We run a lunar survey service and build our own field craft, and I need you to design the next one: an orbiter on its injection stage, one a year. It carries three instrument groups, each up to 10 kg: a gamma-ray spectrometer; neutron and alpha spectrometers; a magnetometer with an electron reflectometer. None has to stare at one spot, but all must see the surface every minute. The craft disturbs its own readings, so the spectrometers must work at least 2.2 m clear of its body, and the magnetometer's sensor at least 4 m from its centre line.

The launcher gives us a room 2.5 m across and 4.0 m high above its bolt face, which has 24 M8 bolts on a 1,102 mm circle. Below that face a well 0.9 m across and 0.6 m deep is free. At lift-off we may weigh 1,800 kg, and the fuelled orbiter 350 kg of that. Launch reaches 8 g along the axis. The injection motor is already ours, a Star 37FM without steering: 1,148 kg loaded, about 80 kg spent, case 934 mm across, flange with 24 holes on 966 mm, nozzle exit 1.0 m below the flange. The orbiter must leave the spent stage at 0.5 m/s or more. On the ground the stack has to stand free on the hall floor.

The orbiter needs 120 kg of hydrazine at up to 30 bar, a 28 V supply for 186 W with everything on, and a radio link at 2,273 MHz whichever side faces Earth. It passes through some 45 minutes of shadow in each two-hour orbit. Our shop machines, cuts, forms and welds metal, bonds, wires and tests. Our suppliers cast, forge, mould plastics, lay up composites, plate, and make boards and flight units.

# The design

## What the brief turns into

At 8 g a 350 kg orbiter presses on its stage with 350 x 9.81 x 8 = 27.5 kN. The loaded motor pulls on its mount with 1,148 x 78.5 = 90 kN. These two loads size the structure.

The motor cannot steer, so the stack must spin while it burns. The instruments accept sweeping, so the orbiter goes on spinning. That makes balance a requirement of its own. It also asks for instruments spread out level, because three 10 kg groups 3.3 m out make the spin axis the one of greatest inertia.

A sensor 4 m out cannot be fixed in a room 1.25 m in radius. The instruments must travel, once.

## Choices that set the layout

| Question | Taken | Rejected | Why it loses |
|---|---|---|---|
| Attitude | spin | wheels and star sensors | the burn needs spin anyway, and nothing has to stare |
| Reach | coiled lattice masts, 2.5 m packed in 357 mm | telescoping tubes | with 60 mm overlaps, 2,500 / 297 means nine moving tubes a mast |
| Fuel | three spheres, 478 mm | one central sphere | at 150 L it is 660 mm across, against 565 mm between these decks, and it blocks the forward fuel riser |
| Separation | three explosive nuts | clamp band | the load comes down three posts; a band needs two full rings to spread it |
| Stage | waisted shell | straight shell of 591 mm radius | the motor's bolts would sit 105 mm inside the wall; at the waist it is 14 mm |

The orbiter is a drum 1,367 mm across and 1,280 mm tall round a triangular core of three decks. Masts leave the middles of the core's sides. Tanks, posts and separation feet stand at its corners. The antenna stands on the spin axis, so its pattern round the axis hardly changes as the craft turns.

## Carrying 8 g

Each separation foot takes 27.5 / 3 = 9.2 kN. The lower post above it has two rails of 12 x 19.05 mm: 9,200 / 457 = 20 MPa. It stands 20 mm outboard of the separation bolt; if it took that moment alone, bending would add 9,200 x 20 / 1,450 = 127 MPa, still well under the 275 at which the alloy yields. The M10 separation bolts are drawn to 20 kN, so the joint stays shut even if the load reverses. A 90 degree cone and cup at each foot take the side load off the bolt.

The stage shell is 3.04 mm thick. At the waist, 1,600 kg at 8 g is 126 kN on 9,520 mm2, or 13 MPa. Buckling of so thin a shell, with a 0.3 knock-down, starts near 0.3 x 0.6 x 69,000 x 3.04 / 498 = 76 MPa.

The motor hangs from a ring by 24 M6 screws: 90 / 24 = 3.8 kN each, where one of class A2-70 yields at 20.1 x 450 = 9.0 kN.

## Fuel that spins

Each tank holds about 56 L, so the three take 120 kg with over a quarter of their volume left for gas. The 4 mm wall carries 3.0 x 237 / (2 x 4) = 89 MPa at 30 bar, and titanium grade 2 yields at 275. The outlet lies just below the outboard equator, where spin settles the fuel. A valve at the lower pole drains the tank on the ground.

Each tank feeds a common manifold through a filter and a latch valve. Six 22 N thrusters follow: two aft, two forward and two tangential. The forward nozzles are canted 25 degrees away from the radome, which costs 1 - cos 25 = 9 % of their thrust. Twenty-two laminate washers, under the aft and forward thrusters, latch valves and battery, keep heater power out of the cold decks.

## Motions that happen once

| Motion | Needs | Has |
|---|---|---|
| Separation | 0.5 m/s | three springs, 290 falling to 140 N over 30 mm: 19 J, about 0.56 m/s between a 350 kg orbiter and a 190 kg spent stage |
| Mast latch | 2 x 0.3 x 206 = 124 N of pin friction, at the skirt and in the pin's guide | 220 N wax pin puller |
| Mast | a brake, not a motor | 38 N from the lattice, 168 N from spin at 43 rpm |
| Magnetometer boom | bush friction | torsion spring, 1.1 N m folded and 0.46 N m open |

The lattice's strain energy drives the mast: a 3 mm longeron coiled to 112.6 mm radius is strained 1.5 / 112.6 = 1.3 %. Spin adds 10 x 4.5² x 0.83 = 168 N at the start. A lanyard of 900 N strength runs to a reel with a silicone damper of about 1.2 N m s. On a mean radius of 35.5 mm, 206 N gives 6.1 rad/s, or 0.22 m/s.

The reel turns in 608 bearings. At launch the instrument's moment goes into two short lands at the canister's mouth, and not into the lattice. The magnetometer boom opens first, through 103 degrees, onto a stop. It has no latch there; spring and spin hold it.

## Making one

With one craft a year, no piece should need a mould or die of its own if a cut, bent or turned one will do. Graphite-epoxy decks and shells would be lighter, but the mass limit leaves room for aluminium.

| Pieces | Material | Process | What it asks of the shape |
|---|---|---|---|
| Decks, arms, trusses, lower posts | aluminium 6061-T6 | laser-cut plate, jig-drilled | flat profiles, threads in edges |
| Core panels, upper posts | aluminium 5052-H32 | cut and bent | clinch nuts for threads |
| Drum panels | aluminium 5052-H32, 1.21 mm | cut and rolled | three 120 degree panels |
| Stage shell, antenna pedestal | aluminium 5052-H32 | spun | rounded kinks, 100 mm on the shell |
| Tank domes, girths | titanium grade 2 | spun; cut plate | lugs on the girth, not the dome |
| Fuel lines | titanium grade 2 | bent tube | welded joints only |
| Feet, brackets, hinge | aluminium 6061-T6 | milled | open pockets |
| Canister mouths, tip plates | aluminium 6061-T6 | turned; mouths hard-anodised | two short fits |
| Radome | PPSU | two vacuum-formed halves | a seam along the axis |

Thrusters, valves, lattices, pin pullers, detectors, transponders, solar modules and the battery are bought.

## Power and leads

There are 1,056 triple-junction cells, 4.4 m2 in all, with 16 in series for 36 V. The smallest cell of a string sets its current, so 4.35 m2 count. A spinning drum shows 4.35 / π = 1.38 m2 to the sun. At 28 % that is 527 W at the strings' 36 V, or 15 A. The charge switch chops and does not convert, so at 28 V about 410 W remains. The nickel-metal-hydride battery has 22 cells of 1.2 V and holds 10 x 26.4 = 264 Wh, and the controller holds its mean charging current to 5 A.

Instrument leads coil up inside their masts and pay out with them. Two transponders feed a slotted array and a low-gain cone above it.

## Building and reaching it

1. Weld the base ring. Build the stage shell with its motor, set it down, and tighten the 24 M8 screws from below through eight hand holes.
2. Build the core upward. The fuel feed is welded on the bench and goes in before the tanks. 
3. Fit the top deck and the forward thrusters, leak-test, and wind on the heater tape while the sides are still open. Then fit the antenna, masts, drum panels and instruments.
4. Balance on a spin table. Every top and bottom arm has a seat for trim weights.
5. Lower the orbiter onto its cones by three eyes under a spreader, and tighten the separation bolts through the rim's notches.

## Check against the brief

- **Room:** met. 3.62 m above the bolt face, and 2.25 m across the circle swept by the alpha spectrometer. The nozzle, 620 mm across, reaches 448 mm below the bolt face, inside the well.
- **Launcher bolts, motor flange, standing free:** met. 24 M8 threads on 1,102 mm, 24 screws on 966 mm. On a foot 1,350 mm across, even with its weight at half its 4.14 m height, the stack tips only past 18 degrees. The nozzle hangs 78 mm above the floor.
- **Mass:** met for the stack on the budget; the orbiter is still to be weighed. The orbiter is 171 + 138 = 309 kg with 138 kg of fuel; the stack is 1,459 + 138 = 1,597 kg, ground ring included. Aluminium and balance weights may add some 40 kg to the stack, which makes 1,637 kg of the 1,800 allowed, with 57 kg of ground ring that never lifts off. About half of the 40 is on the orbiter, which makes the orbiter 309 + 20 = 329 kg of the 350 allowed, or 311 with the 120 kg of fuel asked for.
- **Spectrometers 2.2 m clear:** met, 2.5 m at the nearest.
- **Magnetometer 4 m out:** met, 4.5 m.
- **Three groups of up to 10 kg:** not yet shown for launch. Masts and latches are reckoned for 10 kg, but the stress from 785 N a group at 8 g in the canister's lands has to be worked out.
- **Surface every minute:** met at any spin above 1 rpm. The masts slow the craft from 43 rpm, but never below 43 x (0.83 / 3.33)² = 2.7.
- **120 kg of hydrazine at 30 bar:** met; proof test to come.
- **8 g:** met in posts, shell and motor screws. Beside a tank lug, a dome of 2.66 mm would see 250 MPa of 275. A load test at the customary 1.25 would take it to 250 x 1.25 = 312 MPa, past yield, and a torn tank spills hydrazine. So the domes are spun 4 mm thick. That adds 2.1 m2 x 1.34 mm x 4.5 = 13 kg for the three tanks, 8 % of their full weight, and the estimate is 250 x 2.66 / 4 x 1.08 = 180 MPa at 8 g and 180 x 1.25 = 225 MPa in that test. It is still the thinnest margin here; to be tested. So are the separation feet and brackets, which carry their load off-centre.
- **Separation at 0.5 m/s:** met by calculation, 0.56 m/s; friction and the pull of the breakaway plug are still to be measured.
- **28 V:** met as an unregulated bus, on average 26.4 V in shadow and about 31 V on charge; every unit must be ordered for 22 V, where the main switch opens, to 32 V. **186 W:** met by calculation, round the whole orbit. The shadow takes 186 x 0.75 = 140 Wh, 53 % of the battery's charge; how many orbits it lasts at that depth is still to be tested. Putting that back through the 75 sunlit minutes, with 15 % more for charging losses, takes 140 x 1.15 / 1.25 = 129 W, so the drum must give 186 + 129 = 315 W of its 410. Silicon cells of 12 % would leave about 176 W, too little even in full sun, and nickel-cadmium cells of the battery's size would hold 5 x 26.4 = 132 Wh.
- **Radio all round:** missed along the spin axis, where neither antenna radiates ahead and the drum blocks both astern; elsewhere to be tested. Each end needs a low-gain antenna that looks along the axis, switched to a transponder; a place clear of the aft thrusters has to be worked out.

Weak spots still open: the tank girths pass each other with under 7 mm between them, so their sway under launch shaking has to be worked out. Silicone fluid thins under shear, so every damper must be timed warm and cold. If a mast runs out too fast, its side force loads the lattice; the estimate is 6 N m of the 9 it bears.

The model that follows has no antenna that looks along the axis. The radio holds up its release, since it falls short of what you asked for.

design.py (build123d, millimetres) builds the pieces and their assembly, and ends with product, the parts list, where each made piece names the folder of its shop programs. Its other words: bodies: what moves as one, the first standing still; joins: how the copies of a body hold; joints: a tree, each at 0 in the pose drawn; stops: copies that meet at the end of a range; couples: gears, screws, belts and cables; followers: pushed along until they touch; springs: their two ends; cables: drawn only; order: each copy with the way it comes from, and how far; show: about six seconds of the product at work; yearly: how many are made in a year; spec: the ratings, loads, sizes and flows of such a product; drives: what moves each axis; tools: tool points with their payload; balances: it walks, flies, swims or balances; tolerances: datums, sizes and fits that matter, by piece. Part 1 of 5:

FILE: design.py
import math
from collections import defaultdict
from contextlib import contextmanager
from itertools import count, pairwise

from build123d import *


MASTS = {"gamma": -169, "magnetometer": -49, "neutron": 71}
CORNERS = [azimuth + 60 for azimuth in MASTS.values()]  # front, right, rear
FRONT, RIGHT, REAR = CORNERS

# Base ring
FOOT_R, FOOT_BORE_R, FOOT_T, FOOT_BOLT_R, FOOT_BOLTS = 675, 550, 19.05, 645, 48
WALL_R, WALL_T, BASE_H = 573, 6.35, 526
FLANGE_R, FLANGE_BORE_R, FLANGE_T, AFT_BOLT_R, AFT_BOLTS = 580, 535, 12.7, 551, 24
HAND_HOLES, HAND_HOLE_AT, HAND_HOLE_Z, HAND_HOLE_W, HAND_HOLE_H = 8, -82, 338, 110, 188
COVER_T, COVER_LAP = 1.5, 10

# Injection stage
SHELL_T, SHELL_R, WAIST_R = 3.04, 591, 500
SHELL_FOOT, LOWER_CONE, UPPER_CONE, SHELL_TOP = 576, (620, 1050), (1180, 1570), 1648
SHELL_BORE_R, SHELL_KINK_R, SHELL_EDGE_R = 440, 100, 10
AFT_RING_H, AFT_RING_W, AFT_RING_T, AFT_FOOT_T, AFT_LEAD_IN, AFT_ROW_Z, AFT_ROW = 84, 46, 10, 13, (3, 8), 594, 120
MOTOR_RING_Z, MOTOR_RING_H, MOTOR_RING_W, WAIST_ROWS, WAIST_ROW = 1086, 50.8, 25.4, (1095, 1128), 72
SHELL_FIT, TUBE_FIT = 0.1, 0.18  # a side: the shell's coat, and the glue round plugs in thin tubes
RING_SPLIT_AT, RING_SPLIT = 7.5, 3  # both rings are in two halves, which are clamped out against the shell as it was spun, and drilled with it
LAUNCH_SWITCH_AT, LAUNCH_SWITCH_R, LAUNCH_SWITCH_L, LAUNCH_LEAD = 52.5, 560, 40, (-130, 790)
MOTOR_R, MOTOR_FLANGE_R, MOTOR_FLANGE_T, MOTOR_BOLT_R, MOTOR_BOLTS = 467, 494, 8, 483, 24  # Star 37FM
MOTOR_SEAT, MOTOR_BARREL, MOTOR_BOLT_HOLE, IGNITER_D = MOTOR_RING_Z - MOTOR_FLANGE_T, (30, 210), 7.5, 110
TOP_RING_R, TOP_RING_BORE_R, TOP_RING_T, TOP_BOLT_R = 600, 520, 9.53, 566
STAGE_TOP = SHELL_TOP + TOP_RING_T
SADDLE_W, SADDLE_T, SADDLE_H, SADDLE_SEAT_R, SADDLE_PITCH = 70, 15.88, 12, 600, 52
EAR_T, EAR_W = 4, 16
# azimuth, height on the shell, width, height, depth, plugs
STAGE_BOXES = {"Sequencer": (-111, 1400, 130, 125, 85, 1), "Ordnance battery": (-98.5, 1400, 85, 125, 45, 1),
               "Safe and arm": (-88.5, 1385, 76, 100, 24, 1), "Firing unit": (-143, 1310, 110, 110, 45, 2),
               "Junction block": (-27, 1425, 120, 170, 14, 4), "Ground receptacle": (-8, 690, 70, 50, 24, 1)}
SPIN_MOTORS, SPIN_MOTOR_Z, SPIN_MOTOR_D, SPIN_MOTOR_L, SPIN_PAD, SPIN_CANT = (-69, 111), 1420, 70, 150, 120, (25, 22)
CAN_AT, CAN_R, CAN_D, CAN_T, CAN_FOOT, CAN_H, CAN_BAND_Z, CAN_BAND_W = -80.5, 668, 178, 1.52, 729, 388, 300, 12
CAN_BRACKET_Z, CAN_BRACKET_W, CAN_BRACKET_T, CAN_SADDLES, CAN_BOLT, CAN_STAY_Z, CAN_STAY_T = 676, 140, 4.76, 40, 45, 1066, 12.7
LUGS, LUG_T, LUG_H, LUG_OUT, LUG_PITCH = [(-116, 690), (-50, 690), (-15, 765), (64, 690), (130, 690)], 12.7, 64, 28, 48
PORT_AT, PORT_Z, PORT_D, PORT_T, PORT_PITCH, PORT_RING_W = -95, 805, 135, 9.53, 80, 8
GUARD_Z, TAB_AT, TAB_Z, PLATE_T = 695, -78.5, 1615, 1.52
CONDUIT_D, CONDUIT_T, CONDUIT_Z, CLIPS, CLIP_AT, CLIP_W, CLIP_SCREW = 15.875, 0.9, 1560, 29, -84.6, 12.7, 28
CONDUIT_R = SHELL_R + 1 + CONDUIT_D / 2
UMBILICAL_AT, UMBILICAL_Z, UMBILICAL_PITCH, UMBILICAL_SIZE = -152.5, 1608, 36, (190, 120)

# Separation
RIM = 1790
BRACKET_R, BRACKET_D, BRACKET_W, BRACKET_WALL, BRACKET_ROOF = 548, 87, 116, 16, 14
WING_SPAN, WING_D = 380, 24
BRACKET_H = RIM - STAGE_TOP
STUD_R, NUT_D, NUT_L, NUT_FLANGE_T, NUT_PITCH, STUD_L, STUD_GRIP = 608, 36, 60, 6, 50, 50, 18
CONE_D, CONE_H, CONE_SHANK, CONE_PRESS, CONE_PLAY = 24, 5, 16, 0.03, 0.2  # 90 degree cup and cone
SEP_FOOT_R, SEP_FOOT_D, SEP_FOOT_W, SEP_FOOT_FLOOR, SEP_FOOT_HEAD = 575, 82, 90, 20, 24
BOLT_HEAD_H, CATCHER_W, CATCHER_T, CATCHER_GAP, CATCHER_PITCH = 6.4, 48, 3.04, 0.6, 30
PUSHER_AT, PUSHER_R, PUSHER_D, PUSHER_BORE, PUSHER_H, PUSHER_ROOF, PUSHER_ROD = 7, 560, 36, 25, 190, 15, 12
PUSHER_FLANGE_D, PUSHER_FLANGE_T, PUSHER_BOLT_R, PUSHER_STROKE, PUSHER_COLLAR = 62, 5, 24.5, 30, 8
PUSH_SPRING_D, PUSH_SPRING_WIRE, PUSH_SPRING_COILS, PUSH_SPRING_FREE = 23, 3, 20, 195  # 5 N/mm, 290 N fitted
PUSH_SPRING_L = PUSHER_H - PUSHER_ROOF - PUSHER_STROKE - PUSHER_COLLAR
SEPARATION = 500  # the orbiter flies free from here on
BREAKAWAY_R, BREAKAWAY_D, BREAKAWAY_NOSE, PLUG_POST_L, PLUG_POST_PITCH, RECEPTACLE_H = 535, 32, (24, 10), 180, 60, 26  # the orbiter's umbilical connector

# Drum; heights count from its lower rim
DRUM_H, SKIN_R, SKIN_T, SLIT = 1280, 683.5, 1.21, 12
SKIN_IN = SKIN_R - SKIN_T
PANEL_ARC = 120 - math.degrees(SLIT / SKIN_R)
COLUMN = 120 / 23
CELL, FINE_CELL, WINDOW_CELL, NOTCH_CELL, MAST_CELL, CELL_VOLTS = 75, 56, 50.4, 56.25, 61.5, 2.25
CELL_T, CELL_GAP, CELL_TAB, TERMINAL_L, BOND = 1.4, 1.6, 12, 13, 0.1
LOWER_FIELD, UPPER_FIELD, FIELD_ROWS = 30, 650, 8
MAST_H, MAST_OPENING = 255, 270
WINDOW_Z, WINDOW, WINDOW_FRAME, NOTCH, NOTCH_FRAME, FOIL_T = 630, (112, 168), (122, 218), (84, 130), (122, 178), 0.46
BUS_W, BUS_HEIGHTS, BUS_COLUMNS = 12, (16, 634, 1252), {"Top": 22, "Middle": 8, "Bottom": 10}
RIM_STRIP_W, RIM_STRIP_T = 10, 4.76
SLIT_STRIP_W, SLIT_STRIP_Z = 23, (415, 1245)
SPACER_D, SPACER_L, NOTCH_SCREW_Z, WINDOW_SCREW = 12, 27.25, 155, 97

# Core: three triangular decks, closed below by three panels
DECK_T, SIDE, TAB_W, TAB_R = 4.76, 345, 100, 657
BOTTOM, MID, TOP = RIM + 110, RIM + 395, RIM + 965  # undersides
CORE_T, CORE_L, CORE_FLANGE, CORE_WINDOW, CORE_WINDOW_AT = 2.28, 900, 40, (200, 160, 70), 285
CORE_BOLT_R, ARM_BOLT, TRUSS_BOLT, END_BOLT = 330, 55, 152, 400
POST_R, POST_FLANGE, POST_TAB_W, POST_BOLT = 655, 45, 80, (628, 22)
LOWER_POST_T, LOWER_POST_W, POST_RAIL, POST_HEAD = 19.05, TAB_W - 2 * (CORE_T + BOND), 12, 24
ARM_T, ARM_W, ARM_ROOT, ARM_RAIL, ARM_SCREW = 12.7, 150, 300, 24, 18
ARM_WINDOWS = ((345, 465), (485, 600))
STRUT_D, STRUT_R = 19.05, 288
BLANKET_T, BLANKET_SIDE, BLANKET_R, BLANKET_CLEAR = 0.5, 296, 565, 60  # it keeps clear of the hot thrusters
MAST_Z = RIM + MAST_H

# Propulsion
TANK_R, TANK_T, TANK_AT, TANK_Z = 239, 4, 285, RIM + 670  # 89 MPa at 30 bar, 180 beside a lug at 8 g, and 225 there in a load test at 1.25; forged Ti-6Al-4V would be half as thick
GIRTH_T, GIRTH_R, GIRTH_W, TANK_LUG_R, LUG_ROOT, TANK_STRUT_D, TIE_T = 7.94, 243.5, 9, 257, (40, 84), 15.875, 4.76
LUG_SPREAD = 60 + math.degrees(math.acos((CORE_BOLT_R - TANK_AT / 2) / TANK_LUG_R))  # two lugs of each tank stand over the core's panels
TRUSS_T, TRUSS_H, TRUSS_BAR, TRUSS_HALF_W = 12.7, TANK_Z - GIRTH_T / 2 - MID - DECK_T, 14, (80, 90, 140, 185)  # head, arch, legs, feet
HEATER_BAND, HEATER_T = (50, 62), 0.3  # from the tank's lower pole
OUTLET_TILT, OUTLET_TURN, BOSS_D, BOSS_H = 80, -12, 10, 14  # from the lower pole, and round from the strut: 16 from the tank's outermost point
TUBE_D, TUBE_T, TUBE_BEND = 6.35, 0.9, 19
BORE = 4.5
MANIFOLD_R, MANIFOLD_H, WELD_SOCKET, SOCKET_D, FILTER_L, TEE_ARM = 30, 19.05, 3, 6.4, 65, 15
LATCH_VALVE_L, LATCH_VALVE_D, LATCH_VALVE_H, LATCH_VALVE_PITCH = 100, 30, 75, 44
PORT_R, WRAP_D, WRAP_CLEAR = MANIFOLD_R - WELD_SOCKET, 9.5, 30  # the heater tape leaves each weld in view
LINE_Z = MID + DECK_T + 40  # room under each tube for a welding head and for film
ISOLATOR_D, ISOLATOR_T = 10, 4  # aft and forward thrusters, latch valves and battery stand on these, so that their heaters warm them and not the decks
LATCH_VALVE_Z, AXIAL_Z = MID + DECK_T + ISOLATOR_T, BOTTOM - ISOLATOR_T
AXIAL_AT, AXIAL_R, AXIAL_RISE = (FRONT + 30, REAR - 30), 300, 120
FORWARD_AT, FORWARD_R, FORWARD_CANT = (RIGHT - 30, REAR + 30), 355, 25  # clear of the sun sensor, and canted away from the radome
VALVE_D, VALVE_L, INLET_L, THRUSTER_FLANGE_D, THRUSTER_BOLT_R = 32, 75, 85, 68, 28
ROD_D, THRUSTER_ROD_L = 12.7, 176
FORWARD_Z = TOP + DECK_T + THRUSTER_ROD_L + ISOLATOR_T
TEE_HEIGHTS = (FORWARD_Z - INLET_L - AXIAL_RISE, AXIAL_Z + INLET_L + AXIAL_RISE)
POD, POD_RECESS_D, POD_FLOOR, POD_BOLT = (106, 160, 65), 96, 40, (30, 68)

# Masts; lengths count outward from the spin axis
MAST_TRAVEL, LATTICE_R, LONGERON_W, BAYS = 2500, 112.6, 3, 12  # a longeron is 2857 long, and strained 1.3 % in its coil
LATTICE_TURNS = BAYS // 3  # each bay coils by a third of a turn; after whole turns the instruments stand as they were stowed
BASE_W, BASE_T, BASE_RIM, BASE_FLOOR, BASE_BOLT, CORE_HOLE, MAST_CABLE = 270, 19.05, 7, 3, 118, 210, 42
CANISTER_D, CANISTER_T, CANISTER_END = 241.3, 0.8, 640  # 9 1/2 inch tube
FRAME_T, FRAME_BOLT_R, FRAME_BOLTS = 12.7, 125, 3
MOUTH, MOUTH_END, MOUTH_D, MOUTH_BORES = 630, 705, 260, (234.5, 236.5)
TIP_D, TIP_T, TIP_FLOOR, SKIRT_L, SKIRT_BORE, SKIRT_LAND, SKIRT_PLAY, TIP_BOLT = 250, 10, 3, 63, 230, 6, 0.18, (102, 40)  # anodising and dry film take half of the play
TIP = MOUTH_END + TIP_T
LATCH_AT, LATCH_R = -45, 652
PULLER_D, PULLER_L, PULLER_NOSE, PIN_D, PIN_OUT, PIN_STROKE = 22, 55, 9, 5, 9, 10
REEL_R, REEL_FULL_R, REEL_RIM_R, REEL_W, REEL_BACK = 33, 38, 42, 14, 45  # reel and damper
DAMPER_W, DAMPER_L, DAMPER_LIP, DAMPER_ROOM, DAMPER_BOLT_R, DAMPER_OFFSET = 76, 52, 2, 56, 32.5, 10
DAMPER_LEAD_IN, DAMPER_PORTS = 1.5, 34
FLUID_GAP, LANYARD_D = 0.15, 2  # 1.2 N m s a radian at full load, more when slow: the mast runs out at 0.2 m/s, and arrives at 0.025
SHAFT_D, BEARING_D, BEARING_W, BEARING_SEAT = 8, 22, 7, 21.98  # bearing 608 in an N7 seat
PUNCH_HOLE_D, PUNCH_HOLES = 3.5, 3  # through the rotor's drum, for the pins that press the outer ring under it home

# Instruments
GAMMA_R, GAMMA_D, GAMMA_L, GAMMA_T, GAMMA_DROP, GAMMA_PLATE_T, GAMMA_SCREW, CRADLE_FOOT = 830, 177.8, 560, 0.9, 10, 12.7, 72, 10  # 7 inch tube
SHIELD_D, SHIELD_L, CRYSTAL_D, TUBE_L = 120, 200, 76, 150
CASE_W, CASE_H, CASE_L, CASE_T, CASE_END_T, CASE_FOOT = 160, 250, 226, 3.04, 7.94, (34, 110)
CASE_SIDE_SCREWS, CASE_FRONT_SCREW, HEAD_BOLT, HEAD_DROP = (40, 186), 50, 27, 70
HINGE_R, HINGE_H, HINGE_BOLTS = 912, 38, [(x, y) for x in (-40, 24) for y in (-26, 26)]
CLEVIS_W, CLEVIS_EAR, CLEVIS_FLOOR, KNUCKLE, SOCKET, KNUCKLE_L = 98, 8, 8, 40, 24, 52
HINGE_PIN_D, HINGE_PIN_L, PIN_GROOVE_D, PIN_GROOVE_W, PIN_CHAMFER = 7.98, 100, 6, 4.4, 0.5  # 8 f7, for composite bushes to ISO 3547
BOOM_LEAN, BOOM_D, BOOM_T, BOOM_L, COLLAR_AT, COLLAR_T, COLLAR_REACH = 13, 31.75, 0.9, 1062, 920, 12.7, 52
BOOM_SWING = 90 + BOOM_LEAN
COIL_WIRE, COIL_R, COIL_TURNS, COIL_PITCH, COIL_AT, COIL_ARM, COIL_PRELOAD = 2.2, 16, 6, 2.8, 39, 17, 178
VANE_D, VANE_L, VANE_DISC_T, VANE_PEG_R, VANE_SCREWS = 40, 16, 3.5, 14, [Pos(x, 13) for x in (-7, 7)]  # the hinge's damper
REST_T, REST_BOLTS = 9.53, (612, 650)
REST_Y = -(COLLAR_T + REST_T) / 2 - 0.5

# Antenna
ANTENNA_Z, ANTENNA_FLANGE_R, ANTENNA_FLANGE_T = 3036, 172, 4.76
RADOME_Z = ANTENNA_Z + ANTENNA_FLANGE_T
RADOME_R, RADOME_TOP_R, RADOME_H, RADOME_T = 135, 79.5, 744, 2
RADOME_FOOT_T, RADOME_LAP, RADOME_SEAM, RADOME_BORE_R, RADOME_BOLT_R = 3, 12, 0.15, 127, 143
NOSE_R, NOSE_TIP_R, NOSE_H, NOSE_STEP, NOSE_CROWN = 84, 24, 360, 5, 3
PEDESTAL_R, PEDESTAL_FOOT_R, PEDESTAL_FLANGE_R, PEDESTAL_T, PEDESTAL_BOLT_R = 120, 148, 194, 1.52, (90, 184)
ARRAY_D, ARRAY_T, ARRAY_L, ARRAY_SLOT, SLOT_LEAN, WAVELENGTH, PLUG_L, PLUG_BOLT_R = 76, 0.91, 750, (5, 64), 12, 132, 14, 26
GROUND_R, GROUND_T, INSULATOR_H, RADIATOR_H = 72, 3.04, 10, 110

# Equipment
MAST_GROMMET, COAX_GROMMET = 12, 20
UNIT_R, BOX_R = 385, 415
DECK_UNITS = {"Battery": (110, 190, 105), "Spectrometer electronics": (110, 180, 85), "Transponder": (70, 140, 55)}
UNIT_PLUGS, TRANSPONDER_Y = {"Battery": 2, "Spectrometer electronics": 3, "Transponder": 2}, 42
BOX, BOX_WALL, BOX_FLOOR, BOX_BOSS_H, LID_T = (190, 140, 22), 3, 3, 6, 1.52
BOARD, BOARD_HOLE = (160, 120, 1.6), (74, 54)
PLUG_ROWS, PLUG_SLOT, SOCKET_H, LEDGE = (-44, 44), (136, 18), 12.3, 3  # the plugs' hoods stand above the lid, where a hand reaches them
# D-subminiature connectors to IEC 60807, no two alike on a board: ways, gender, x, row
SOCKETS = {"Command board": {"Supply": (15, "Pins", -45, 0), "Signals": (37, "Socket", 28, 0),
                             "Arming plug": (9, "Socket", -51, 1), "Valves": (25, "Socket", -4, 1), "Latches": (15, "Socket", 47, 1)},
           "Power board": {"Command": (15, "Socket", -47, 0), "Heaters": (25, "Socket", 4, 0), "Radio": (9, "Socket", 51, 0),
                           "Array": (15, "Pins", -47, 1), "Battery": (25, "Pins", 4, 1), "Umbilical": (9, "Pins", 51, 1)}}
JACK_PITCH = {9: 25, 15: 33.3, 25: 47.1, 37: 63.5}
SENSOR_ROD_L, SUN_AT, SUN_R, SUN_PITCH = 310, -82, 215, 104
LIMB_R, LIMB_HEAD, STALK_D, STALK_T, STALK_BOLT_R, STALK_BORE = 580, 48, 76.2, 0.9, 30, 44
SHADE_AT, SHADE_T = (-210, -200), 1.9

# Balance: weights are added or taken off on the spin table; every top and bottom arm has a seat for them
TRIM_R, TRIM_W, TRIM_T = 585, 32, 6.35
TRIM_STACKS = {("gamma", "bottom"): 3, ("gamma", "top"): 3, ("neutron", "top"): 1}
BALLAST = (150, 122, 12.7)  # it makes the magnetometer's tip as heavy as the other two
COUNTERWEIGHTS_AT, COUNTERWEIGHT, COUNTERWEIGHT_STACK = ((67, 1290), (111, 900)), (155, 175, 12.7), 2  # in two planes, against the stage's boxes and can

PITCH = {3: 0.5, 4: 0.7, 5: 0.8, 6: 1, 8: 1.25, 10: 1.5, 12: 1}  # M12 is fine, for the pin pullers
CLEAR = {3: 3.4, 4: 4.5, 5: 5.5, 6: 6.6, 8: 9, 10: 11}
CLINCH = {5: (6.4, 8.7, 2), 6: (8.7, 11, 4)}  # hole, body, height
UNDER, OVER = (Align.CENTER, Align.CENTER, Align.MAX), (Align.CENTER, Align.CENTER, Align.MIN)
FLIP = Rot(180, 0, 0)
HOME = Location()
HALF_TURNS = [HOME, Rot(0, 0, 180)]


# ---------------------------------------------------------------- places: a screw's place has its z out of the work

def sin(degrees):
    return math.sin(math.radians(degrees))


def cos(degrees):
    return math.cos(math.radians(degrees))


def turned(azimuth, r=0, z=0, side=0):
    return Rot(0, 0, azimuth) * Pos(r, side, z)


def facing(azimuth, r, z):
    """z outward, x along the circumference, y up."""
    return Rot(0, 0, azimuth) * Plane((r, 0, z), (0, 1, 0), (1, 0, 0)).location


def aimed(point, way):
    return Plane(point, z_dir=way).location


def circle(r, n, z=0, first=0):
    return [turned(first + 360 * k / n, r, z) for k in range(n)]


def row(r, n, z, first=0):
    return [facing(first + 360 * k / n, r, z) for k in range(n)]


def four(x, y, z=0):
    return [Pos(i * x, j * y, z) for i in (-1, 1) for j in (-1, 1)]


def on(frames, places):
    frames, places = ([v] if isinstance(v, Location) else v for v in (frames, places))
    return [frame * place for frame in frames for place in places]


def within(frame, *points):
    return [(frame * Pos(p)).position for p in points]


def behind(places, depth):
    """The same holes, seen from the far side of a wall."""
    return on(places, Pos(0, 0, -depth) * FLIP)


def raised(places, height):
    return on(places, Pos(0, 0, height))


def on_shell(azimuth, z):
    """On the stage's skin: z square to it, y up its slope."""
    if LOWER_CONE[0] < z < LOWER_CONE[1]:
        (z0, z1), r0, r1 = LOWER_CONE, SHELL_R, WAIST_R
    elif UPPER_CONE[0] < z < UPPER_CONE[1]:
        (z0, z1), r0, r1 = UPPER_CONE, WAIST_R, SHELL_R
    else:
        return facing(azimuth, WAIST_R if LOWER_CONE[1] <= z <= UPPER_CONE[0] else SHELL_R, z)
    slope = (r1 - r0) / (z1 - z0)
    return facing(azimuth, r0 + slope * (z - z0), z) * Rot(math.degrees(math.atan(slope)), 0, 0)


def pair(pitch):
    return [Pos(0, -pitch / 2), Pos(0, pitch / 2)]


def ears(height, z=EAR_T):
    return four(SADDLE_PITCH / 2, (height + EAR_W) / 2, z)


AFT_SCREWS = row(SHELL_R, AFT_ROW, AFT_ROW_Z)
WAIST_SCREWS = [place for z in WAIST_ROWS for place in row(WAIST_R, WAIST_ROW, z)]
CLIP_SCREWS = row(SHELL_R, CLIPS, CONDUIT_Z + CLIP_SCREW, CLIP_AT)
MOTOR_SCREWS = circle(MOTOR_BOLT_R, MOTOR_BOLTS, first=180 / WAIST_ROW)
CORNER_FRAMES = [turned(azimuth) for azimuth in CORNERS]
SIDE_FRAMES = [turned(azimuth) for azimuth in MASTS.values()]
TOP_RING_SCREWS = on(CORNER_FRAMES, [turned(a, TOP_BOLT_R) for a in (30, 60, 90)])
BRACKET_SCREWS = [Pos(x, side * y) for x, y in ((10, 110), (17, 50)) for side in (-1, 1)]
BRACKETS = [turned(azimuth, BRACKET_R, STAGE_TOP) for azimuth in CORNERS]
FEET = [turned(azimuth, SEP_FOOT_R, RIM) for azimuth in CORNERS]
PUSHERS = [turned(azimuth + PUSHER_AT, PUSHER_R, STAGE_TOP) for azimuth in MASTS.values()]
BREAKAWAY = turned(MASTS["gamma"], BREAKAWAY_R)
PLUG_POSTS, RAIL_SCREWS = on(BREAKAWAY, pair(PLUG_POST_PITCH)), pair(ARM_W - ARM_RAIL)
RECEPTACLE = BREAKAWAY * Pos(0, 0, BOTTOM - ARM_T) * FLIP
CAN = turned(CAN_AT, CAN_R, CAN_FOOT)
CAN_SEAT = on_shell(CAN_AT, CAN_BRACKET_Z)
CAN_STAY = turned(CAN_AT, WAIST_R, CAN_STAY_Z)
BOX_SEATS = {name: on_shell(*size[:2]) * Rot(0, 0, 180 * (name == "Junction block")) for name, size in STAGE_BOXES.items()}
SPIN_SEATS = [on_shell(azimuth, SPIN_MOTOR_Z) for azimuth in SPIN_MOTORS]
COUNTERWEIGHT_SEATS, COUNTERWEIGHT_EARS = [on_shell(*place) for place in COUNTERWEIGHTS_AT], COUNTERWEIGHT[1] - 2 * EAR_W
SADDLES = [*(place for name, seat in BOX_SEATS.items() for place in on(seat, pair(STAGE_BOXES[name][3] + EAR_W))),
           *on(SPIN_SEATS, pair(SPIN_PAD + EAR_W)), *on(CAN_SEAT, pair(CAN_SADDLES)), *on(COUNTERWEIGHT_SEATS, pair(COUNTERWEIGHT_EARS + EAR_W))]
LUG_SEATS = [on_shell(*lug) for lug in LUGS]
PORT = on_shell(PORT_AT, PORT_Z)
FITTING_SCREWS = [*SADDLES, *on(LUG_SEATS, pair(LUG_PITCH)), *on(PORT, pair(PORT_PITCH)), on_shell(CAN_AT, CAN_STAY_Z)]
UMBILICAL = on_shell(UMBILICAL_AT, UMBILICAL_Z)

POST_SCREWS = on(CORNER_FRAMES, on(Pos(POST_BOLT[0], 0), pair(2 * POST_BOLT[1])))
ARM_SCREWS, TRUSS_SCREWS, PANEL_END_SCREWS = (on(Pos(CORE_BOLT_R, 0), pair(2 * y)) for y in (ARM_BOLT, TRUSS_BOLT, END_BOLT))
CORE_SCREWS = ARM_SCREWS + PANEL_END_SCREWS
FRAME_SCREWS = on(Pos(MOUTH - FRAME_T / 2, 0), pair(2 * ARM_BOLT))
ARM_END = math.degrees(ARM_SCREW / SKIN_R)
ARM_HEIGHTS = (BOTTOM - ARM_T, MID + DECK_T, TOP + DECK_T)
TANKS = [turned(azimuth, TANK_AT, TANK_Z) for azimuth in CORNERS]
TANK_LUGS, TIE_LUG = [turned(a, TANK_LUG_R) for a in (-LUG_SPREAD, 0, LUG_SPREAD)], turned(180, TANK_LUG_R)
TANK_FEET, TIE_SCREWS = (on(CORNER_FRAMES, Pos(TANK_AT, 0) * lug) for lug in (TANK_LUGS[1], TIE_LUG))
STRUT_FEET = on(SIDE_FRAMES, Pos(STRUT_R, 0))
LATCH_VALVES = on(SIDE_FRAMES, Pos(PORT_R + LATCH_VALVE_L / 2, 0))
SIDE_THRUSTERS = (FRONT, REAR)
AXIALS = [turned(azimuth, AXIAL_R) for azimuth in AXIAL_AT]
FORWARDS = [turned(azimuth, FORWARD_R) * Rot(0, 0, 180) for azimuth in FORWARD_AT]
THRUSTER_SCREWS = circle(THRUSTER_BOLT_R, 3)
CROSSWISE = Rot(0, 0, -90)
# The units lie so that they balance the side thrusters, the limb sensor and the folded boom
BATTERY, SPECTROMETER_BOX = turned(RIGHT, UNIT_R) * CROSSWISE, turned(FRONT, UNIT_R) * CROSSWISE
TRANSPONDERS = [turned(REAR, BOX_R, side=side * TRANSPONDER_Y) * Rot(0, 0, side * 90) for side in (-1, 1)]
BOARD_AT = {"Command board": FRONT, "Power board": RIGHT}
BOARD_BOXES = {board: turned(azimuth, BOX_R) for board, azimuth in BOARD_AT.items()}
BOX_FEET = four(BOX[0] / 2 + 6, BOX[1] / 2 - 15)
LID_SCREWS = four(BOX[0] / 2 - 5, BOX[1] / 2 - 5)
SUN_SENSOR, LIMB_SENSOR = turned(SUN_AT, SUN_R), turned(RIGHT, LIMB_R)
SENSOR_FEET, STALK_HOLES = on(SUN_SENSOR, pair(SUN_PITCH)), circle(STALK_BOLT_R, 6)
STALK_FEET, LIMB_SCREWS = on(LIMB_SENSOR, STALK_HOLES[1::2]), STALK_HOLES[2:5]
SHADE_SCREWS = [Pos(x, 18) for x in (-35, 35)]
DAMPER = Plane((DAMPER_OFFSET, -REEL_FULL_R, SIDE - REEL_BACK), (0, 0, 1), (1, 0, 0)).location
DAMPER_FEET = [aimed((REEL_BACK, y, DAMPER_L / 2), (1, 0, 0)) for y in (-30, 30)]
GAMMA = Pos(0, -GAMMA_DROP, GAMMA_R) * Rot(-90, 0, 0)
CASE_END_Y = CASE_H / 2 - CASE_END_T / 2
HINGE = turned(MASTS["magnetometer"], HINGE_R, MAST_Z + CASE_H / 2)
LEANING = Pos(0, 0, HINGE_H) * Rot(0, -BOOM_LEAN, 0)
REST_PIN = (Pos(HINGE_R, 0, MAST_Z + CASE_H / 2 - TOP - DECK_T - ARM_T) * LEANING * Pos(-COLLAR_REACH, 0, COLLAR_AT)).position


# ---------------------------------------------------------------- features

def holes(places, d, depth):
    with Locations(*raised(places, 1)):
        Cylinder(d / 2, depth + 1, align=UNDER, mode=Mode.SUBTRACT)


def tapped(places, d, depth):
    """A blind thread, drilled three pitches deeper."""
    holes(places, d, depth)
    holes(places, round(d - PITCH[d], 1), depth + 3 * PITCH[d])


def countersink(places, d, to, angle=90):
    """A cone from the diameter d down to the diameter `to`."""
    with Locations(*places):
        Cone(to / 2, d / 2, (d - to) / 2 / math.tan(math.radians(angle / 2)), align=UNDER, mode=Mode.SUBTRACT)


def outline(*points):
    with BuildSketch(Plane.XZ) as sketch:
        Polygon(*points, align=None)
    return sketch.sketch


def steps(*sizes, bore=0, start=0):
    """Half section of a stepped round piece: (diameter, z at which it ends) for each step."""
    points, z = [(bore / 2, start)], start
    for d, end in sizes:
        points += [(d / 2, z), (d / 2, end)]
        z = end
    return outline(*points, (bore / 2, z))


def annulus(r, bore_r):
    with BuildSketch() as sketch:
        Circle(r)
        Circle(bore_r, mode=Mode.SUBTRACT)
    return sketch.sketch


def centre_line(points, radii):
    """A flat line through points, its corners rounded."""
    line = Wire.make_polygon(points, close=False)
    for corner, r in zip(points[1:-1], radii):
        line = line.fillet_2d(r, [line.vertices().sort_by_distance(corner)[0]])
    return line


def strip(points, t, radii, plane=Plane.XZ):
    """Section of a formed sheet about its centre line."""
    line = centre_line(points, radii)
    sides = [line.offset_2d(t / 2, side=side, closed=False) for side in (Side.LEFT, Side.RIGHT)]
    ends = [Edge.make_line(*(side.vertices().sort_by_distance(end)[0] for side in sides)) for end in (points[0], points[-1])]
    return plane * Face(Wire([*sides[0].edges(), *sides[1].edges(), *ends]))


def curved(r, t, height, arc, start=0):
    """A rolled sheet of inner radius r, centred on +x."""
    revolve(outline((r, start), (r + t, start), (r + t, start + height), (r, start + height)).rotate(Axis.Z, -arc / 2), Axis.Z, arc)


def window(place, width, height, corner, depth=40, mode=Mode.SUBTRACT):
    with BuildSketch(Plane(place)) as sketch:
        Circle(corner) if width == height == 2 * corner else RectangleRounded(width, height, corner)
    extrude(sketch.sketch, depth / 2, both=True, mode=mode)


def pipe(points, d=TUBE_D, t=TUBE_T, bend=TUBE_BEND):
    with BuildLine() as line:
        FilletPolyline(*points, radius=bend) if len(points) > 2 else Line(*points)
    with BuildSketch(Plane(line.line @ 0, z_dir=line.line % 0)) as section:
        Circle(d / 2)
        Circle(d / 2 - t, mode=Mode.SUBTRACT)
    sweep(section.sketch, line.line)


def rod(d, length, thread, depth):
    with BuildPart() as part:
        Cylinder(d / 2, length, align=OVER)
        tapped([Pos(0, 0, length), FLIP], thread, depth)
    return part.part


def boxed(width, height, depth, plugs=1):
    """A bought box on two mounting ears, with round plugs."""
    with BuildPart() as part:
        Box(width, height, depth, align=OVER)
        fillet(part.edges().filter_by(Axis.Z), 5)
        chamfer(part.faces().sort_by(Axis.Z)[-1].edges(), 1.5)
        Box(SADDLE_W - 4, height + 2 * EAR_W, EAR_T, align=OVER)
        holes(ears(height), CLEAR[4], EAR_T)
        with Locations(*plug_places(width, height, depth, plugs)):
            Cylinder(min(7, depth / 2 - 1), 12, align=UNDER)
    return part.part


def plug_places(width, height, depth, plugs):
    if plugs == 1:
        return [aimed((0, height / 2 + 10, depth / 2 + 2), (0, 1, 0))]
    return [aimed((width / 2 + 10, height * ((k + 0.5) / plugs - 0.5), depth / 2), (1, 0, 0)) for k in range(plugs)]


# ---------------------------------------------------------------- base ring

def make_foot_flange():
    with BuildPart() as part:
        extrude(annulus(FOOT_R, FOOT_BORE_R), FOOT_T)
        holes(circle(FOOT_BOLT_R, FOOT_BOLTS, FOOT_T), CLEAR[10], FOOT_T)
    return part.part


def make_base_wall():
    with BuildPart() as part:
        curved(WALL_R - WALL_T, WALL_T, BASE_H - FOOT_T - FLANGE_T, 180)
        for k in range(HAND_HOLES // 2):
            for r in (WALL_R - 20, WALL_R + 10):
                with BuildSketch(Plane(facing((k + 0.5) * 360 / HAND_HOLES - 90, r, HAND_HOLE_Z - FOOT_T))):
                    RectangleRounded(HAND_HOLE_W * r / WALL_R, HAND_HOLE_H, HAND_HOLE_W / 2 - 4)
            loft(mode=Mode.SUBTRACT)
    return part.part


def make_base_flange():
    with BuildPart() as part:
        extrude(annulus(FLANGE_R, FLANGE_BORE_R), FLANGE_T)
        holes(circle(AFT_BOLT_R, AFT_BOLTS, FLANGE_T), CLEAR[8] + 1, FLANGE_T)
    return part.part


def make_hand_hole_cover():
    with BuildPart() as part:
        curved(WALL_R + BOND, COVER_T, 2 * HAND_HOLE_H, 20, -HAND_HOLE_H)
        window(facing(0, WALL_R, 0), HAND_HOLE_W + 2 * COVER_LAP, HAND_HOLE_H + 2 * COVER_LAP, HAND_HOLE_W / 2 + COVER_LAP - 4, mode=Mode.INTERSECT)
    return part.part


# ---------------------------------------------------------------- injection stage

AFT_RING_R = SHELL_R - SHELL_T - SHELL_FIT
AFT_SECTION = [(AFT_RING_R - x, z) for x, z in ((AFT_RING_W, 0), (0, 0), (0, AFT_RING_H - AFT_LEAD_IN[1]), (AFT_LEAD_IN[0], AFT_RING_H), (AFT_RING_T, AFT_RING_H),
                                                (AFT_RING_T, AFT_FOOT_T), (AFT_RING_W, AFT_FOOT_T))]
MOTOR_RING_R = WAIST_R - SHELL_T - SHELL_FIT
MOTOR_SECTION = [(MOTOR_RING_R - x, z) for x, z in ((MOTOR_RING_W, 0), (0, 0), (0, MOTOR_RING_H), (MOTOR_RING_W, MOTOR_RING_H))]
SHELL_LINE = ([(SHELL_BORE_R, SHELL_TOP - SHELL_T / 2), (SHELL_R - SHELL_T / 2, SHELL_TOP - SHELL_T / 2)]
              + [(r - SHELL_T / 2, z) for r, z in ((SHELL_R, UPPER_CONE[1]), (WAIST_R, UPPER_CONE[0]), (WAIST_R, LOWER_CONE[1]), (SHELL_R, LOWER_CONE[0]), (SHELL_R, SHELL_FOOT))])
SHELL_RADII = [SHELL_EDGE_R] + 4 * [SHELL_KINK_R]


def split_arc(r):
    """Where half a ring begins, and how far round it runs."""
    gap = math.degrees(RING_SPLIT / r)
    return RING_SPLIT_AT + gap / 2, 180 - gap


def split_ring(section, r):
    start, arc = split_arc(r)
    revolve(outline(*section).rotate(Axis.Z, start), Axis.Z, arc)


def make_aft_ring():  # one half; for flight the ring's 24 threads take the launcher's own separation ring
    with BuildPart() as part:
        split_ring(AFT_SECTION, AFT_RING_R)
        holes(circle(AFT_BOLT_R, AFT_BOLTS, AFT_FOOT_T), 8, AFT_FOOT_T)
        holes([turned(LAUNCH_SWITCH_AT, LAUNCH_SWITCH_R, AFT_FOOT_T)], 12, AFT_FOOT_T)
        holes(row(AFT_RING_R, AFT_ROW, AFT_ROW_Z - BASE_H), 5, AFT_RING_T + 1)
    return part.part


def make_launch_switch():  # origin on its shoulder; what the stage stands on holds its plunger in
    with BuildPart() as part:
        revolve(steps((5, 2 - AFT_FOOT_T), (12, 0), (20, LAUNCH_SWITCH_L), start=-AFT_FOOT_T), Axis.Z)
    return part.part


SHELL_HOLES = [(places, d, SHELL_T + 1) for places, d in (
    (AFT_SCREWS + WAIST_SCREWS + FITTING_SCREWS, CLEAR[5]),
    (CLIP_SCREWS + on(UMBILICAL, pair(UMBILICAL_PITCH)) + raised(PLUG_POSTS, SHELL_TOP), CLEAR[4]),
    ([on_shell(*LAUNCH_LEAD)], MAST_GROMMET),
    (on(Pos(0, 0, SHELL_TOP), TOP_RING_SCREWS) + raised(on(BRACKETS, BRACKET_SCREWS), -TOP_RING_T), CLEAR[6]))]


def make_stage_shell():
    with BuildPart() as part:
        revolve(strip(SHELL_LINE, SHELL_T, SHELL_RADII), Axis.Z)
        for places, d, depth in SHELL_HOLES:
            holes(places, d, depth)
    return part.part


def make_motor_ring():  # one half
    with BuildPart() as part:
        split_ring(MOTOR_SECTION, MOTOR_RING_R)
        tapped(on(Pos(0, 0, -MOTOR_RING_Z), raised(WAIST_SCREWS, MOTOR_RING_R - WAIST_R)), 5, 11)
        tapped(on(MOTOR_SCREWS, FLIP), 6, 14)
    return part.part


def make_solid_motor():  # origin under its flange, which pushes up against the motor ring
    (low, high), boss, throat, mouth, mouth_r, wall = MOTOR_BARREL, -460, -500, -1000, 310, 8
    with BuildPart() as part:
        with Locations((0, 0, low), (0, 0, high)):
            Sphere(MOTOR_R)
        revolve(steps((2 * MOTOR_R, high), (IGNITER_D, high + MOTOR_R + 12), start=low), Axis.Z)
        Cylinder(MOTOR_FLANGE_R, MOTOR_FLANGE_T, align=OVER)
        revolve(outline((0, boss + 70), (130, boss + 70), (130, boss), (70, throat), (mouth_r, mouth), (mouth_r - wall, mouth), (45, throat), (0, throat)), Axis.Z)
        holes(raised(MOTOR_SCREWS, MOTOR_FLANGE_T), MOTOR_BOLT_HOLE, MOTOR_FLANGE_T)
    return part.part


def make_top_ring():
    with BuildPart() as part:
        extrude(annulus(TOP_RING_R, TOP_RING_BORE_R), TOP_RING_T)
        holes(raised(TOP_RING_SCREWS, TOP_RING_T), 6, TOP_RING_T)
        holes(raised(on(BRACKETS, BRACKET_SCREWS), -SHELL_TOP), CLEAR[6], TOP_RING_T)
        holes(raised(on(PUSHERS, circle(PUSHER_BOLT_R, 3)), -SHELL_TOP), 4, TOP_RING_T)
        holes(raised(PLUG_POSTS, TOP_RING_T), CLEAR[4], TOP_RING_T)
    return part.part


def make_saddle():
    with BuildPart() as part:
        with BuildSketch(Plane.XZ):
            Rectangle(SADDLE_W, 2 * SADDLE_H)
            with Locations((0, -SADDLE_SEAT_R)):
                Circle(SADDLE_SEAT_R, mode=Mode.SUBTRACT)
        extrude(amount=SADDLE_T / 2, both=True)
        holes([Pos(0, 0, SADDLE_H)], 5, 2 * SADDLE_H)
        holes([Pos(side * SADDLE_PITCH / 2, 0, SADDLE_H) for side in (-1, 1)], 4, 2 * SADDLE_H)
    return part.part


def make_stage_box(name):
    return boxed(*STAGE_BOXES[name][2:])


SPIN_AXIS = Pos(0, -14, 66) * Rot(0, 0, SPIN_CANT[1]) * Rot(0, -90 + SPIN_CANT[0], 0)


def make_spin_motor():
    with BuildPart() as part:
        with BuildSketch():
            RectangleRounded(SPIN_PAD + 20, SPIN_PAD + 2 * EAR_W, 40)
        extrude(amount=EAR_T)
        with Locations(Pos(0, -10) * Rot(0, 0, SPIN_CANT[1])):
            Box(70, 36, 52, align=OVER)
        with Locations(SPIN_AXIS):
            Cylinder(SPIN_MOTOR_D / 2, SPIN_MOTOR_L)
        holes([SPIN_AXIS * Pos(0, 0, SPIN_MOTOR_L / 2)], SPIN_MOTOR_D - 8, 3)
        holes(ears(SPIN_PAD), CLEAR[4], EAR_T)
    return part.part


CAN_BRACKET_SCREWS = on(CAN.inverse() * CAN_SEAT, four(SADDLE_PITCH / 2, CAN_SADDLES / 2, SADDLE_H + CAN_BRACKET_T))


def make_can_bracket():
    low, high = ((CAN.inverse() * CAN_SEAT * Pos(0, y, SADDLE_H + CAN_BRACKET_T / 2)).position for y in (-CAN_SADDLES / 2 - 10, 0))
    shelf = -CAN_BRACKET_T / 2
    knee = low + (high - low) * ((shelf - low.Z) / (high.Z - low.Z))
    with BuildPart() as part:
        extrude(strip([(low.X, low.Z), (knee.X, shelf), (CAN_BOLT + 15, shelf)], CAN_BRACKET_T, [2 * CAN_BRACKET_T]), CAN_BRACKET_W / 2, both=True)
        holes(CAN_BRACKET_SCREWS, CLEAR[4], CAN_BRACKET_T + 1)
        holes(four(CAN_BOLT, CAN_BOLT), CLEAR[5], CAN_BRACKET_T)
        holes([HOME], 24, CAN_BRACKET_T)
    return part.part


def make_can_shell():
    with BuildPart() as part:
        extrude(annulus(CAN_D / 2, CAN_D / 2 - CAN_T), CAN_H)
    return part.part


def make_can_band():
    with BuildPart() as part:
        extrude(annulus(CAN_D / 2 + TUBE_FIT + PLATE_T, CAN_D / 2 + TUBE_FIT), CAN_BAND_W)
    return part.part


def make_can_floor():
    with BuildPart() as part:
        Cylinder(CAN_D / 2 - CAN_T - TUBE_FIT, 19.05, align=OVER)
        tapped(on(four(CAN_BOLT, CAN_BOLT), FLIP), 5, 13)
        holes([Pos(0, 0, 19.05)], 12, 19.05)
    return part.part


def make_can_lid():
    with BuildPart() as part:
        revolve(steps((CAN_D - 2 * (CAN_T + TUBE_FIT), 12), (40, 82)), Axis.Z)
        chamfer(part.edges().group_by(Axis.Z)[-1], 1)
    return part.part


def make_can_valve():  # origin on the can's floor
    with BuildPart() as part:
        revolve(steps((66, -40), (58, -CAN_BRACKET_T - 4), (20, 0), (12, 12), start=-62), Axis.Z)
    return part.part


def make_can_stay():
    gap = CAN_R - WAIST_R
    with BuildPart() as part:
        with BuildSketch():
            with Locations((gap / 2 - 30, 0)):
                Rectangle(gap - 40, 60)
            with Locations((-WAIST_R, 0)):
                Circle(WAIST_R, mode=Mode.SUBTRACT)
            with Locations((gap, 0)):
                Circle(CAN_D / 2 + BOND, mode=Mode.SUBTRACT)
        extrude(amount=CAN_STAY_T / 2, both=True)
        tapped([aimed((0, 0, 0), (-1, 0, 0))], 5, 11)
    return part.part


def make_handling_lug():  # for a tag line or a strap, 200 N; the stage is lifted by its three separation brackets
    with BuildPart() as part:
        with BuildSketch(Plane.YZ) as sketch:
            Rectangle(LUG_H, LUG_OUT, align=(Align.CENTER, Align.MIN))
            fillet(sketch.vertices().group_by(Axis.Y)[-1], 10)
            RectangleRounded(LUG_H / 2, LUG_OUT + 8, 8, mode=Mode.SUBTRACT)
        extrude(amount=LUG_T / 2, both=True)
        tapped(on(pair(LUG_PITCH), FLIP), 5, 11)
    return part.part


def make_port_cover():
    with BuildPart() as part:
        Cylinder(PORT_D / 2, PORT_T, align=OVER)
        holes(raised(pair(PORT_PITCH), PORT_T), 5, PORT_T)
    return part.part


def make_port_ring():
    with BuildPart() as part:
        extrude(annulus(PORT_D / 2, PORT_D / 2 - PORT_RING_W), DECK_T)
    return part.part


def make_lanyard_guard():
    with BuildPart() as part:
        with BuildSketch() as sketch:
            Polygon((-38, -42), (38, -42), (16, 10), (30, 40), (-30, 40), (-16, 10), align=None)
            fillet(sketch.vertices(), 3)
        extrude(amount=PLATE_T)
    return part.part


def make_bonding_tab():
    with BuildPart() as part:
        curved(SHELL_R + BOND, PLATE_T, 44, 4, -22)
    return part.part


def make_harness_conduit():
    with BuildPart() as part:
        Torus(CONDUIT_R, CONDUIT_D / 2)
        Torus(CONDUIT_R, CONDUIT_D / 2 - CONDUIT_T, mode=Mode.SUBTRACT)
    return part.part

def make_conduit_clip():  # origin on the conduit's centre
    r, back = CONDUIT_D / 2 + 0.1, SHELL_R - CONDUIT_R
    with BuildPart() as part:
        with BuildSketch(Plane.XZ):
            Circle(r + 4)
            Polygon((back, -r - 4), (0, -r - 4), (0, 36), (back, 36), align=None)
            Polygon((back - 9, -20), (back, -20), (back, 20), (back - 9, 20), align=None, mode=Mode.SUBTRACT)
            Circle(r, mode=Mode.SUBTRACT)
            Rectangle(20, 2 * r, align=(Align.MAX, Align.CENTER), mode=Mode.SUBTRACT)
        extrude(amount=CLIP_W / 2, both=True)
        holes([facing(0, 0, CLIP_SCREW)], 4, CONDUIT_D)
    return part.part


def make_umbilical_plate():
    with BuildPart() as part:
        with BuildSketch():
            with Locations((0, -28)):
                RectangleRounded(*UMBILICAL_SIZE, 6)
        extrude(amount=SHELL_T)
        holes(raised(pair(UMBILICAL_PITCH), SHELL_T), CLEAR[4], SHELL_T)
    return part.part


def make_counterweight():
    width, height, t = COUNTERWEIGHT
    with BuildPart() as part:
        with BuildSketch():
            RectangleRounded(width, height, 8)
        extrude(amount=t)
        holes(ears(COUNTERWEIGHT_EARS, t), CLEAR[4], t)
    return part.part


# ---------------------------------------------------------------- separation

NUT_SCREWS = on(Pos(STUD_R - BRACKET_R, 0, BRACKET_H - BRACKET_ROOF), on(pair(NUT_PITCH), FLIP))


def make_separation_bracket():  # origin under the middle of its back
    half, tip, toe = BRACKET_W / 2, WING_SPAN / 2, 12
    with BuildPart() as part:
        with BuildSketch(Plane.YZ):
            Polygon((-tip, 0), (tip, 0), (tip, toe), (half, BRACKET_H), (-half, BRACKET_H), (-tip, toe), align=None)
        extrude(amount=WING_D)
        Box(BRACKET_D, BRACKET_W, BRACKET_H, align=(Align.MIN, Align.CENTER, Align.MIN))
        with BuildSketch(Plane.YZ.offset(8)) as pockets:
            Polygon((half + 6, 22), (tip - 26, 22), (half + 6, BRACKET_H - 19), align=None)
            fillet(pockets.vertices(), 10)
            mirror(about=Plane.YZ)
        extrude(amount=BRACKET_D, mode=Mode.SUBTRACT)
        with BuildSketch(Plane.YZ.offset(WING_D)):
            with Locations((0, (BRACKET_H - BRACKET_ROOF + 6) / 2)):
                RectangleRounded(BRACKET_W - 2 * BRACKET_WALL, BRACKET_H - BRACKET_ROOF - 6, 10)
        extrude(amount=BRACKET_D, mode=Mode.SUBTRACT)
        tapped(on(BRACKET_SCREWS, FLIP), 6, 14)
        holes([Pos(STUD_R - BRACKET_R, 0, BRACKET_H)], CONE_SHANK, BRACKET_ROOF)
        holes(behind(NUT_SCREWS, BRACKET_ROOF), 5, BRACKET_ROOF)
    return part.part


def make_separation_nut():  # origin on its seat under the bracket's roof
    with BuildPart() as part:
        revolve(steps((16, -NUT_L), (NUT_D, 0), start=-NUT_L - 12), Axis.Z)
        with BuildSketch():
            SlotCenterToCenter(NUT_PITCH, 12, rotation=90)
        extrude(amount=-NUT_FLANGE_T)
        holes(pair(NUT_PITCH), CLEAR[5], NUT_FLANGE_T)
        holes([HOME], 10.1, STUD_GRIP)  # its threaded segments are drawn open
    return part.part


def make_separation_bolt():  # origin on the nut; a spanner through the rim's notch draws it to 20 kN
    head = BRACKET_ROOF + SEP_FOOT_FLOOR
    with BuildPart() as part:
        revolve(steps((10, head), start=head - STUD_L), Axis.Z)
        chamfer(part.edges().group_by(Axis.Z)[0], 1)
        with BuildSketch(Plane.XY.offset(head)):
            RegularPolygon(8, 6, major_radius=False)
        extrude(amount=BOLT_HEAD_H)
    return part.part


def make_shear_cone():  # origin on the bracket's roof; it centres the foot and takes the side load off the bolt
    shank, r, bore, land, foot = (CONE_SHANK + CONE_PRESS) / 2, CONE_D / 2, CLEAR[10] / 2, 0.5, 1 - BRACKET_ROOF
    with BuildPart() as part:
        revolve(outline((bore, foot), (shank - 0.5, foot), (shank, foot + 1), (shank, 0), (r - land, 0), (r - land, land), (r - CONE_H, CONE_H), (bore, CONE_H)), Axis.Z)
    return part.part


FOOT_H = BOTTOM - RIM
CATCHER_SCREWS = [facing(0, SEP_FOOT_D, SEP_FOOT_FLOOR / 2) * Pos(side * CATCHER_PITCH / 2, 0) for side in (-1, 1)]


def make_separation_foot():
    cup = Pos(STUD_R - SEP_FOOT_R, 0) * FLIP
    with BuildPart() as part:
        Box(SEP_FOOT_D, SEP_FOOT_W, FOOT_H, align=(Align.MIN, Align.CENTER, Align.MIN))
        window(facing(0, SEP_FOOT_D, (FOOT_H + SEP_FOOT_FLOOR - SEP_FOOT_HEAD) / 2), SEP_FOOT_W - 20, FOOT_H - SEP_FOOT_FLOOR - SEP_FOOT_HEAD, 10, 2 * (SEP_FOOT_D - 10))
        holes([cup], CLEAR[10], SEP_FOOT_FLOOR + 1)
        countersink([cup], CONE_D + CONE_PLAY, CLEAR[10] - 1)
        tapped(on(Pos(POST_BOLT[0] - SEP_FOOT_R, 0, FOOT_H), pair(2 * POST_BOLT[1])), 6, 15)
        tapped(CATCHER_SCREWS, 4, 10)
    return part.part


def make_bolt_catcher():  # origin as the foot's; it reaches over the bolt's head, so that the freed bolt stays in the foot
    x, z = SEP_FOOT_D + CATCHER_T / 2, SEP_FOOT_FLOOR + BOLT_HEAD_H + CATCHER_GAP + CATCHER_T / 2
    with BuildPart() as part:
        extrude(strip([(x, 2), (x, z), (STUD_R - SEP_FOOT_R - 10, z)], CATCHER_T, [1.5 * CATCHER_T]), CATCHER_W / 2, both=True)
        holes(raised(CATCHER_SCREWS, CATCHER_T), CLEAR[4], CATCHER_T)
    return part.part


PLUG_H = ARM_HEIGHTS[0] - RECEPTACLE_H - STAGE_TOP - PLUG_POST_L


def make_plug_post():
    return rod(ROD_D, PLUG_POST_L, 4, 10)


def make_umbilical_plug():  # origin on its two posts
    with BuildPart() as part:
        revolve(steps((BREAKAWAY_D, PLUG_H - 1), (BREAKAWAY_NOSE[0], PLUG_H + BREAKAWAY_NOSE[1]), start=-30), Axis.Z)
        chamfer(part.edges().group_by(Axis.Z)[-1], 2)
        with BuildSketch():
            SlotCenterToCenter(PLUG_POST_PITCH, 16, rotation=90)
        extrude(amount=EAR_T)
        holes(raised(pair(PLUG_POST_PITCH), EAR_T), CLEAR[4], EAR_T)
    return part.part


def make_umbilical_receptacle():  # origin under the arm, z downward
    with BuildPart() as part:
        Cylinder(BREAKAWAY_D / 2, RECEPTACLE_H, align=OVER)
        with BuildSketch():
            SlotCenterToCenter(ARM_W - ARM_RAIL, 16, rotation=90)
        extrude(amount=EAR_T)
        holes([Pos(0, 0, RECEPTACLE_H)], BREAKAWAY_NOSE[0] + 1, BREAKAWAY_NOSE[1] + 1)
        holes(raised(RAIL_SCREWS, EAR_T), CLEAR[4], EAR_T)
    return part.part


def make_pusher_barrel():
    with BuildPart() as part:
        revolve(steps((PUSHER_FLANGE_D, PUSHER_FLANGE_T), (PUSHER_D, PUSHER_H), bore=PUSHER_ROD), Axis.Z)
        chamfer(part.edges().group_by(Axis.Z)[-1].sort_by(SortBy.RADIUS)[-1], 1)
        holes([FLIP], PUSHER_BORE, PUSHER_H - PUSHER_ROOF)
        holes(circle(PUSHER_BOLT_R, 3, PUSHER_FLANGE_T), CLEAR[4], PUSHER_FLANGE_T)
    return part.part


def make_pusher_plunger():  # origin on the spring
    with BuildPart() as part:
        revolve(steps((PUSH_SPRING_D - 2 * PUSH_SPRING_WIRE - 1, 0), (PUSHER_BORE - 0.2, PUSHER_COLLAR), (PUSHER_ROD - 0.06, ARM_HEIGHTS[0] - STAGE_TOP - PUSH_SPRING_L), start=-8), Axis.Z)
        chamfer(part.edges().group_by(Axis.Z)[-1] + part.edges().group_by(Axis.Z)[0], 0.8)
    return part.part


def make_pusher_spring():
    with BuildPart() as part:
        extrude(annulus(PUSH_SPRING_D / 2, PUSH_SPRING_D / 2 - PUSH_SPRING_WIRE), PUSH_SPRING_L)
    return part.part


# ---------------------------------------------------------------- core

def triangle(side, tip_r, tab=0):
    with BuildSketch() as sketch:
        RegularPolygon(side, 3, major_radius=False, rotation=FRONT)
        if tab:
            with PolarLocations(tip_r - tab, 3, FRONT):
                Rectangle(2 * tab, tab)
        RegularPolygon(tip_r, 3, major_radius=False, rotation=FRONT + 60, mode=Mode.INTERSECT)
        fillet(sketch.vertices(), 4)
    return sketch.sketch


def deck_holes(places, d):
    holes(raised(places, DECK_T), d, DECK_T)


def make_bottom_deck():
    with BuildPart() as part:
        extrude(triangle(SIDE, TAB_R, TAB_W), DECK_T)
        deck_holes(POST_SCREWS, CLEAR[6])
        deck_holes(on(SIDE_FRAMES, CORE_SCREWS), CLEAR[5])
        deck_holes(AXIALS, VALVE_D + 4)
        deck_holes(on(AXIALS, THRUSTER_SCREWS), 4)
        deck_holes(on(BATTERY, ears(DECK_UNITS["Battery"][1], 0)) + on(SPECTROMETER_BOX, ears(DECK_UNITS["Spectrometer electronics"][1], 0)), 4)
        deck_holes([HOME], 260)
    return part.part


def make_middle_deck():
    with BuildPart() as part:
        extrude(triangle(SIDE, TAB_R, TAB_W), DECK_T)
        deck_holes(POST_SCREWS + TANK_FEET, CLEAR[6])
        deck_holes(STRUT_FEET, CLEAR[8])
        deck_holes(on(SIDE_FRAMES, CORE_SCREWS + TRUSS_SCREWS), CLEAR[5])
        deck_holes(on(LATCH_VALVES, pair(LATCH_VALVE_PITCH)), 4)
        deck_holes([HOME], 26)
        deck_holes(on(CORNER_FRAMES, Pos(TANK_AT, 0)), 260)
    return part.part


def make_top_deck():
    with BuildPart() as part:
        extrude(triangle(SIDE, TAB_R, TAB_W), DECK_T)
        deck_holes(POST_SCREWS, CLEAR[6])
        deck_holes(STRUT_FEET, CLEAR[8])
        deck_holes(on(SIDE_FRAMES, ARM_SCREWS), CLINCH[5][0])
        deck_holes(on(CORNER_FRAMES, Pos(TANK_AT, 0)), 40)  # over the tanks' gas valves
        deck_holes(on(FORWARDS, THRUSTER_SCREWS) + SENSOR_FEET + STALK_FEET, CLEAR[4])
        deck_holes(FORWARDS, 20)
        deck_holes(circle(PEDESTAL_BOLT_R[1], 8) + on(BOARD_BOXES.values(), BOX_FEET) + on(Pos(*SHADE_AT), SHADE_SCREWS), 4)
        deck_holes(on(TRANSPONDERS, ears(DECK_UNITS["Transponder"][1], 0)), 4)
        deck_holes([HOME], 240)
    return part.part


def make_aft_blanket():
    with BuildPart() as part:
        extrude(triangle(BLANKET_SIDE, BLANKET_R), -BLANKET_T)
        holes(AXIALS, THRUSTER_FLANGE_D + 2 * BLANKET_CLEAR, BLANKET_T)
        holes([HOME], 120, BLANKET_T)  # for a hand, under the fill valve
    return part.part


def channel(depth, height):
    """Section of a sheet with both ends bent inward; its outside lies on x = 0."""
    t = CORE_T / 2
    return strip([(-depth, t), (-t, t), (-t, height - t), (-depth, height - t)], CORE_T, 2 * [1.5 * CORE_T])


CORE_H = MID - BOTTOM - DECK_T
CORE_MAST = facing(0, 0, MAST_Z - BOTTOM - DECK_T)
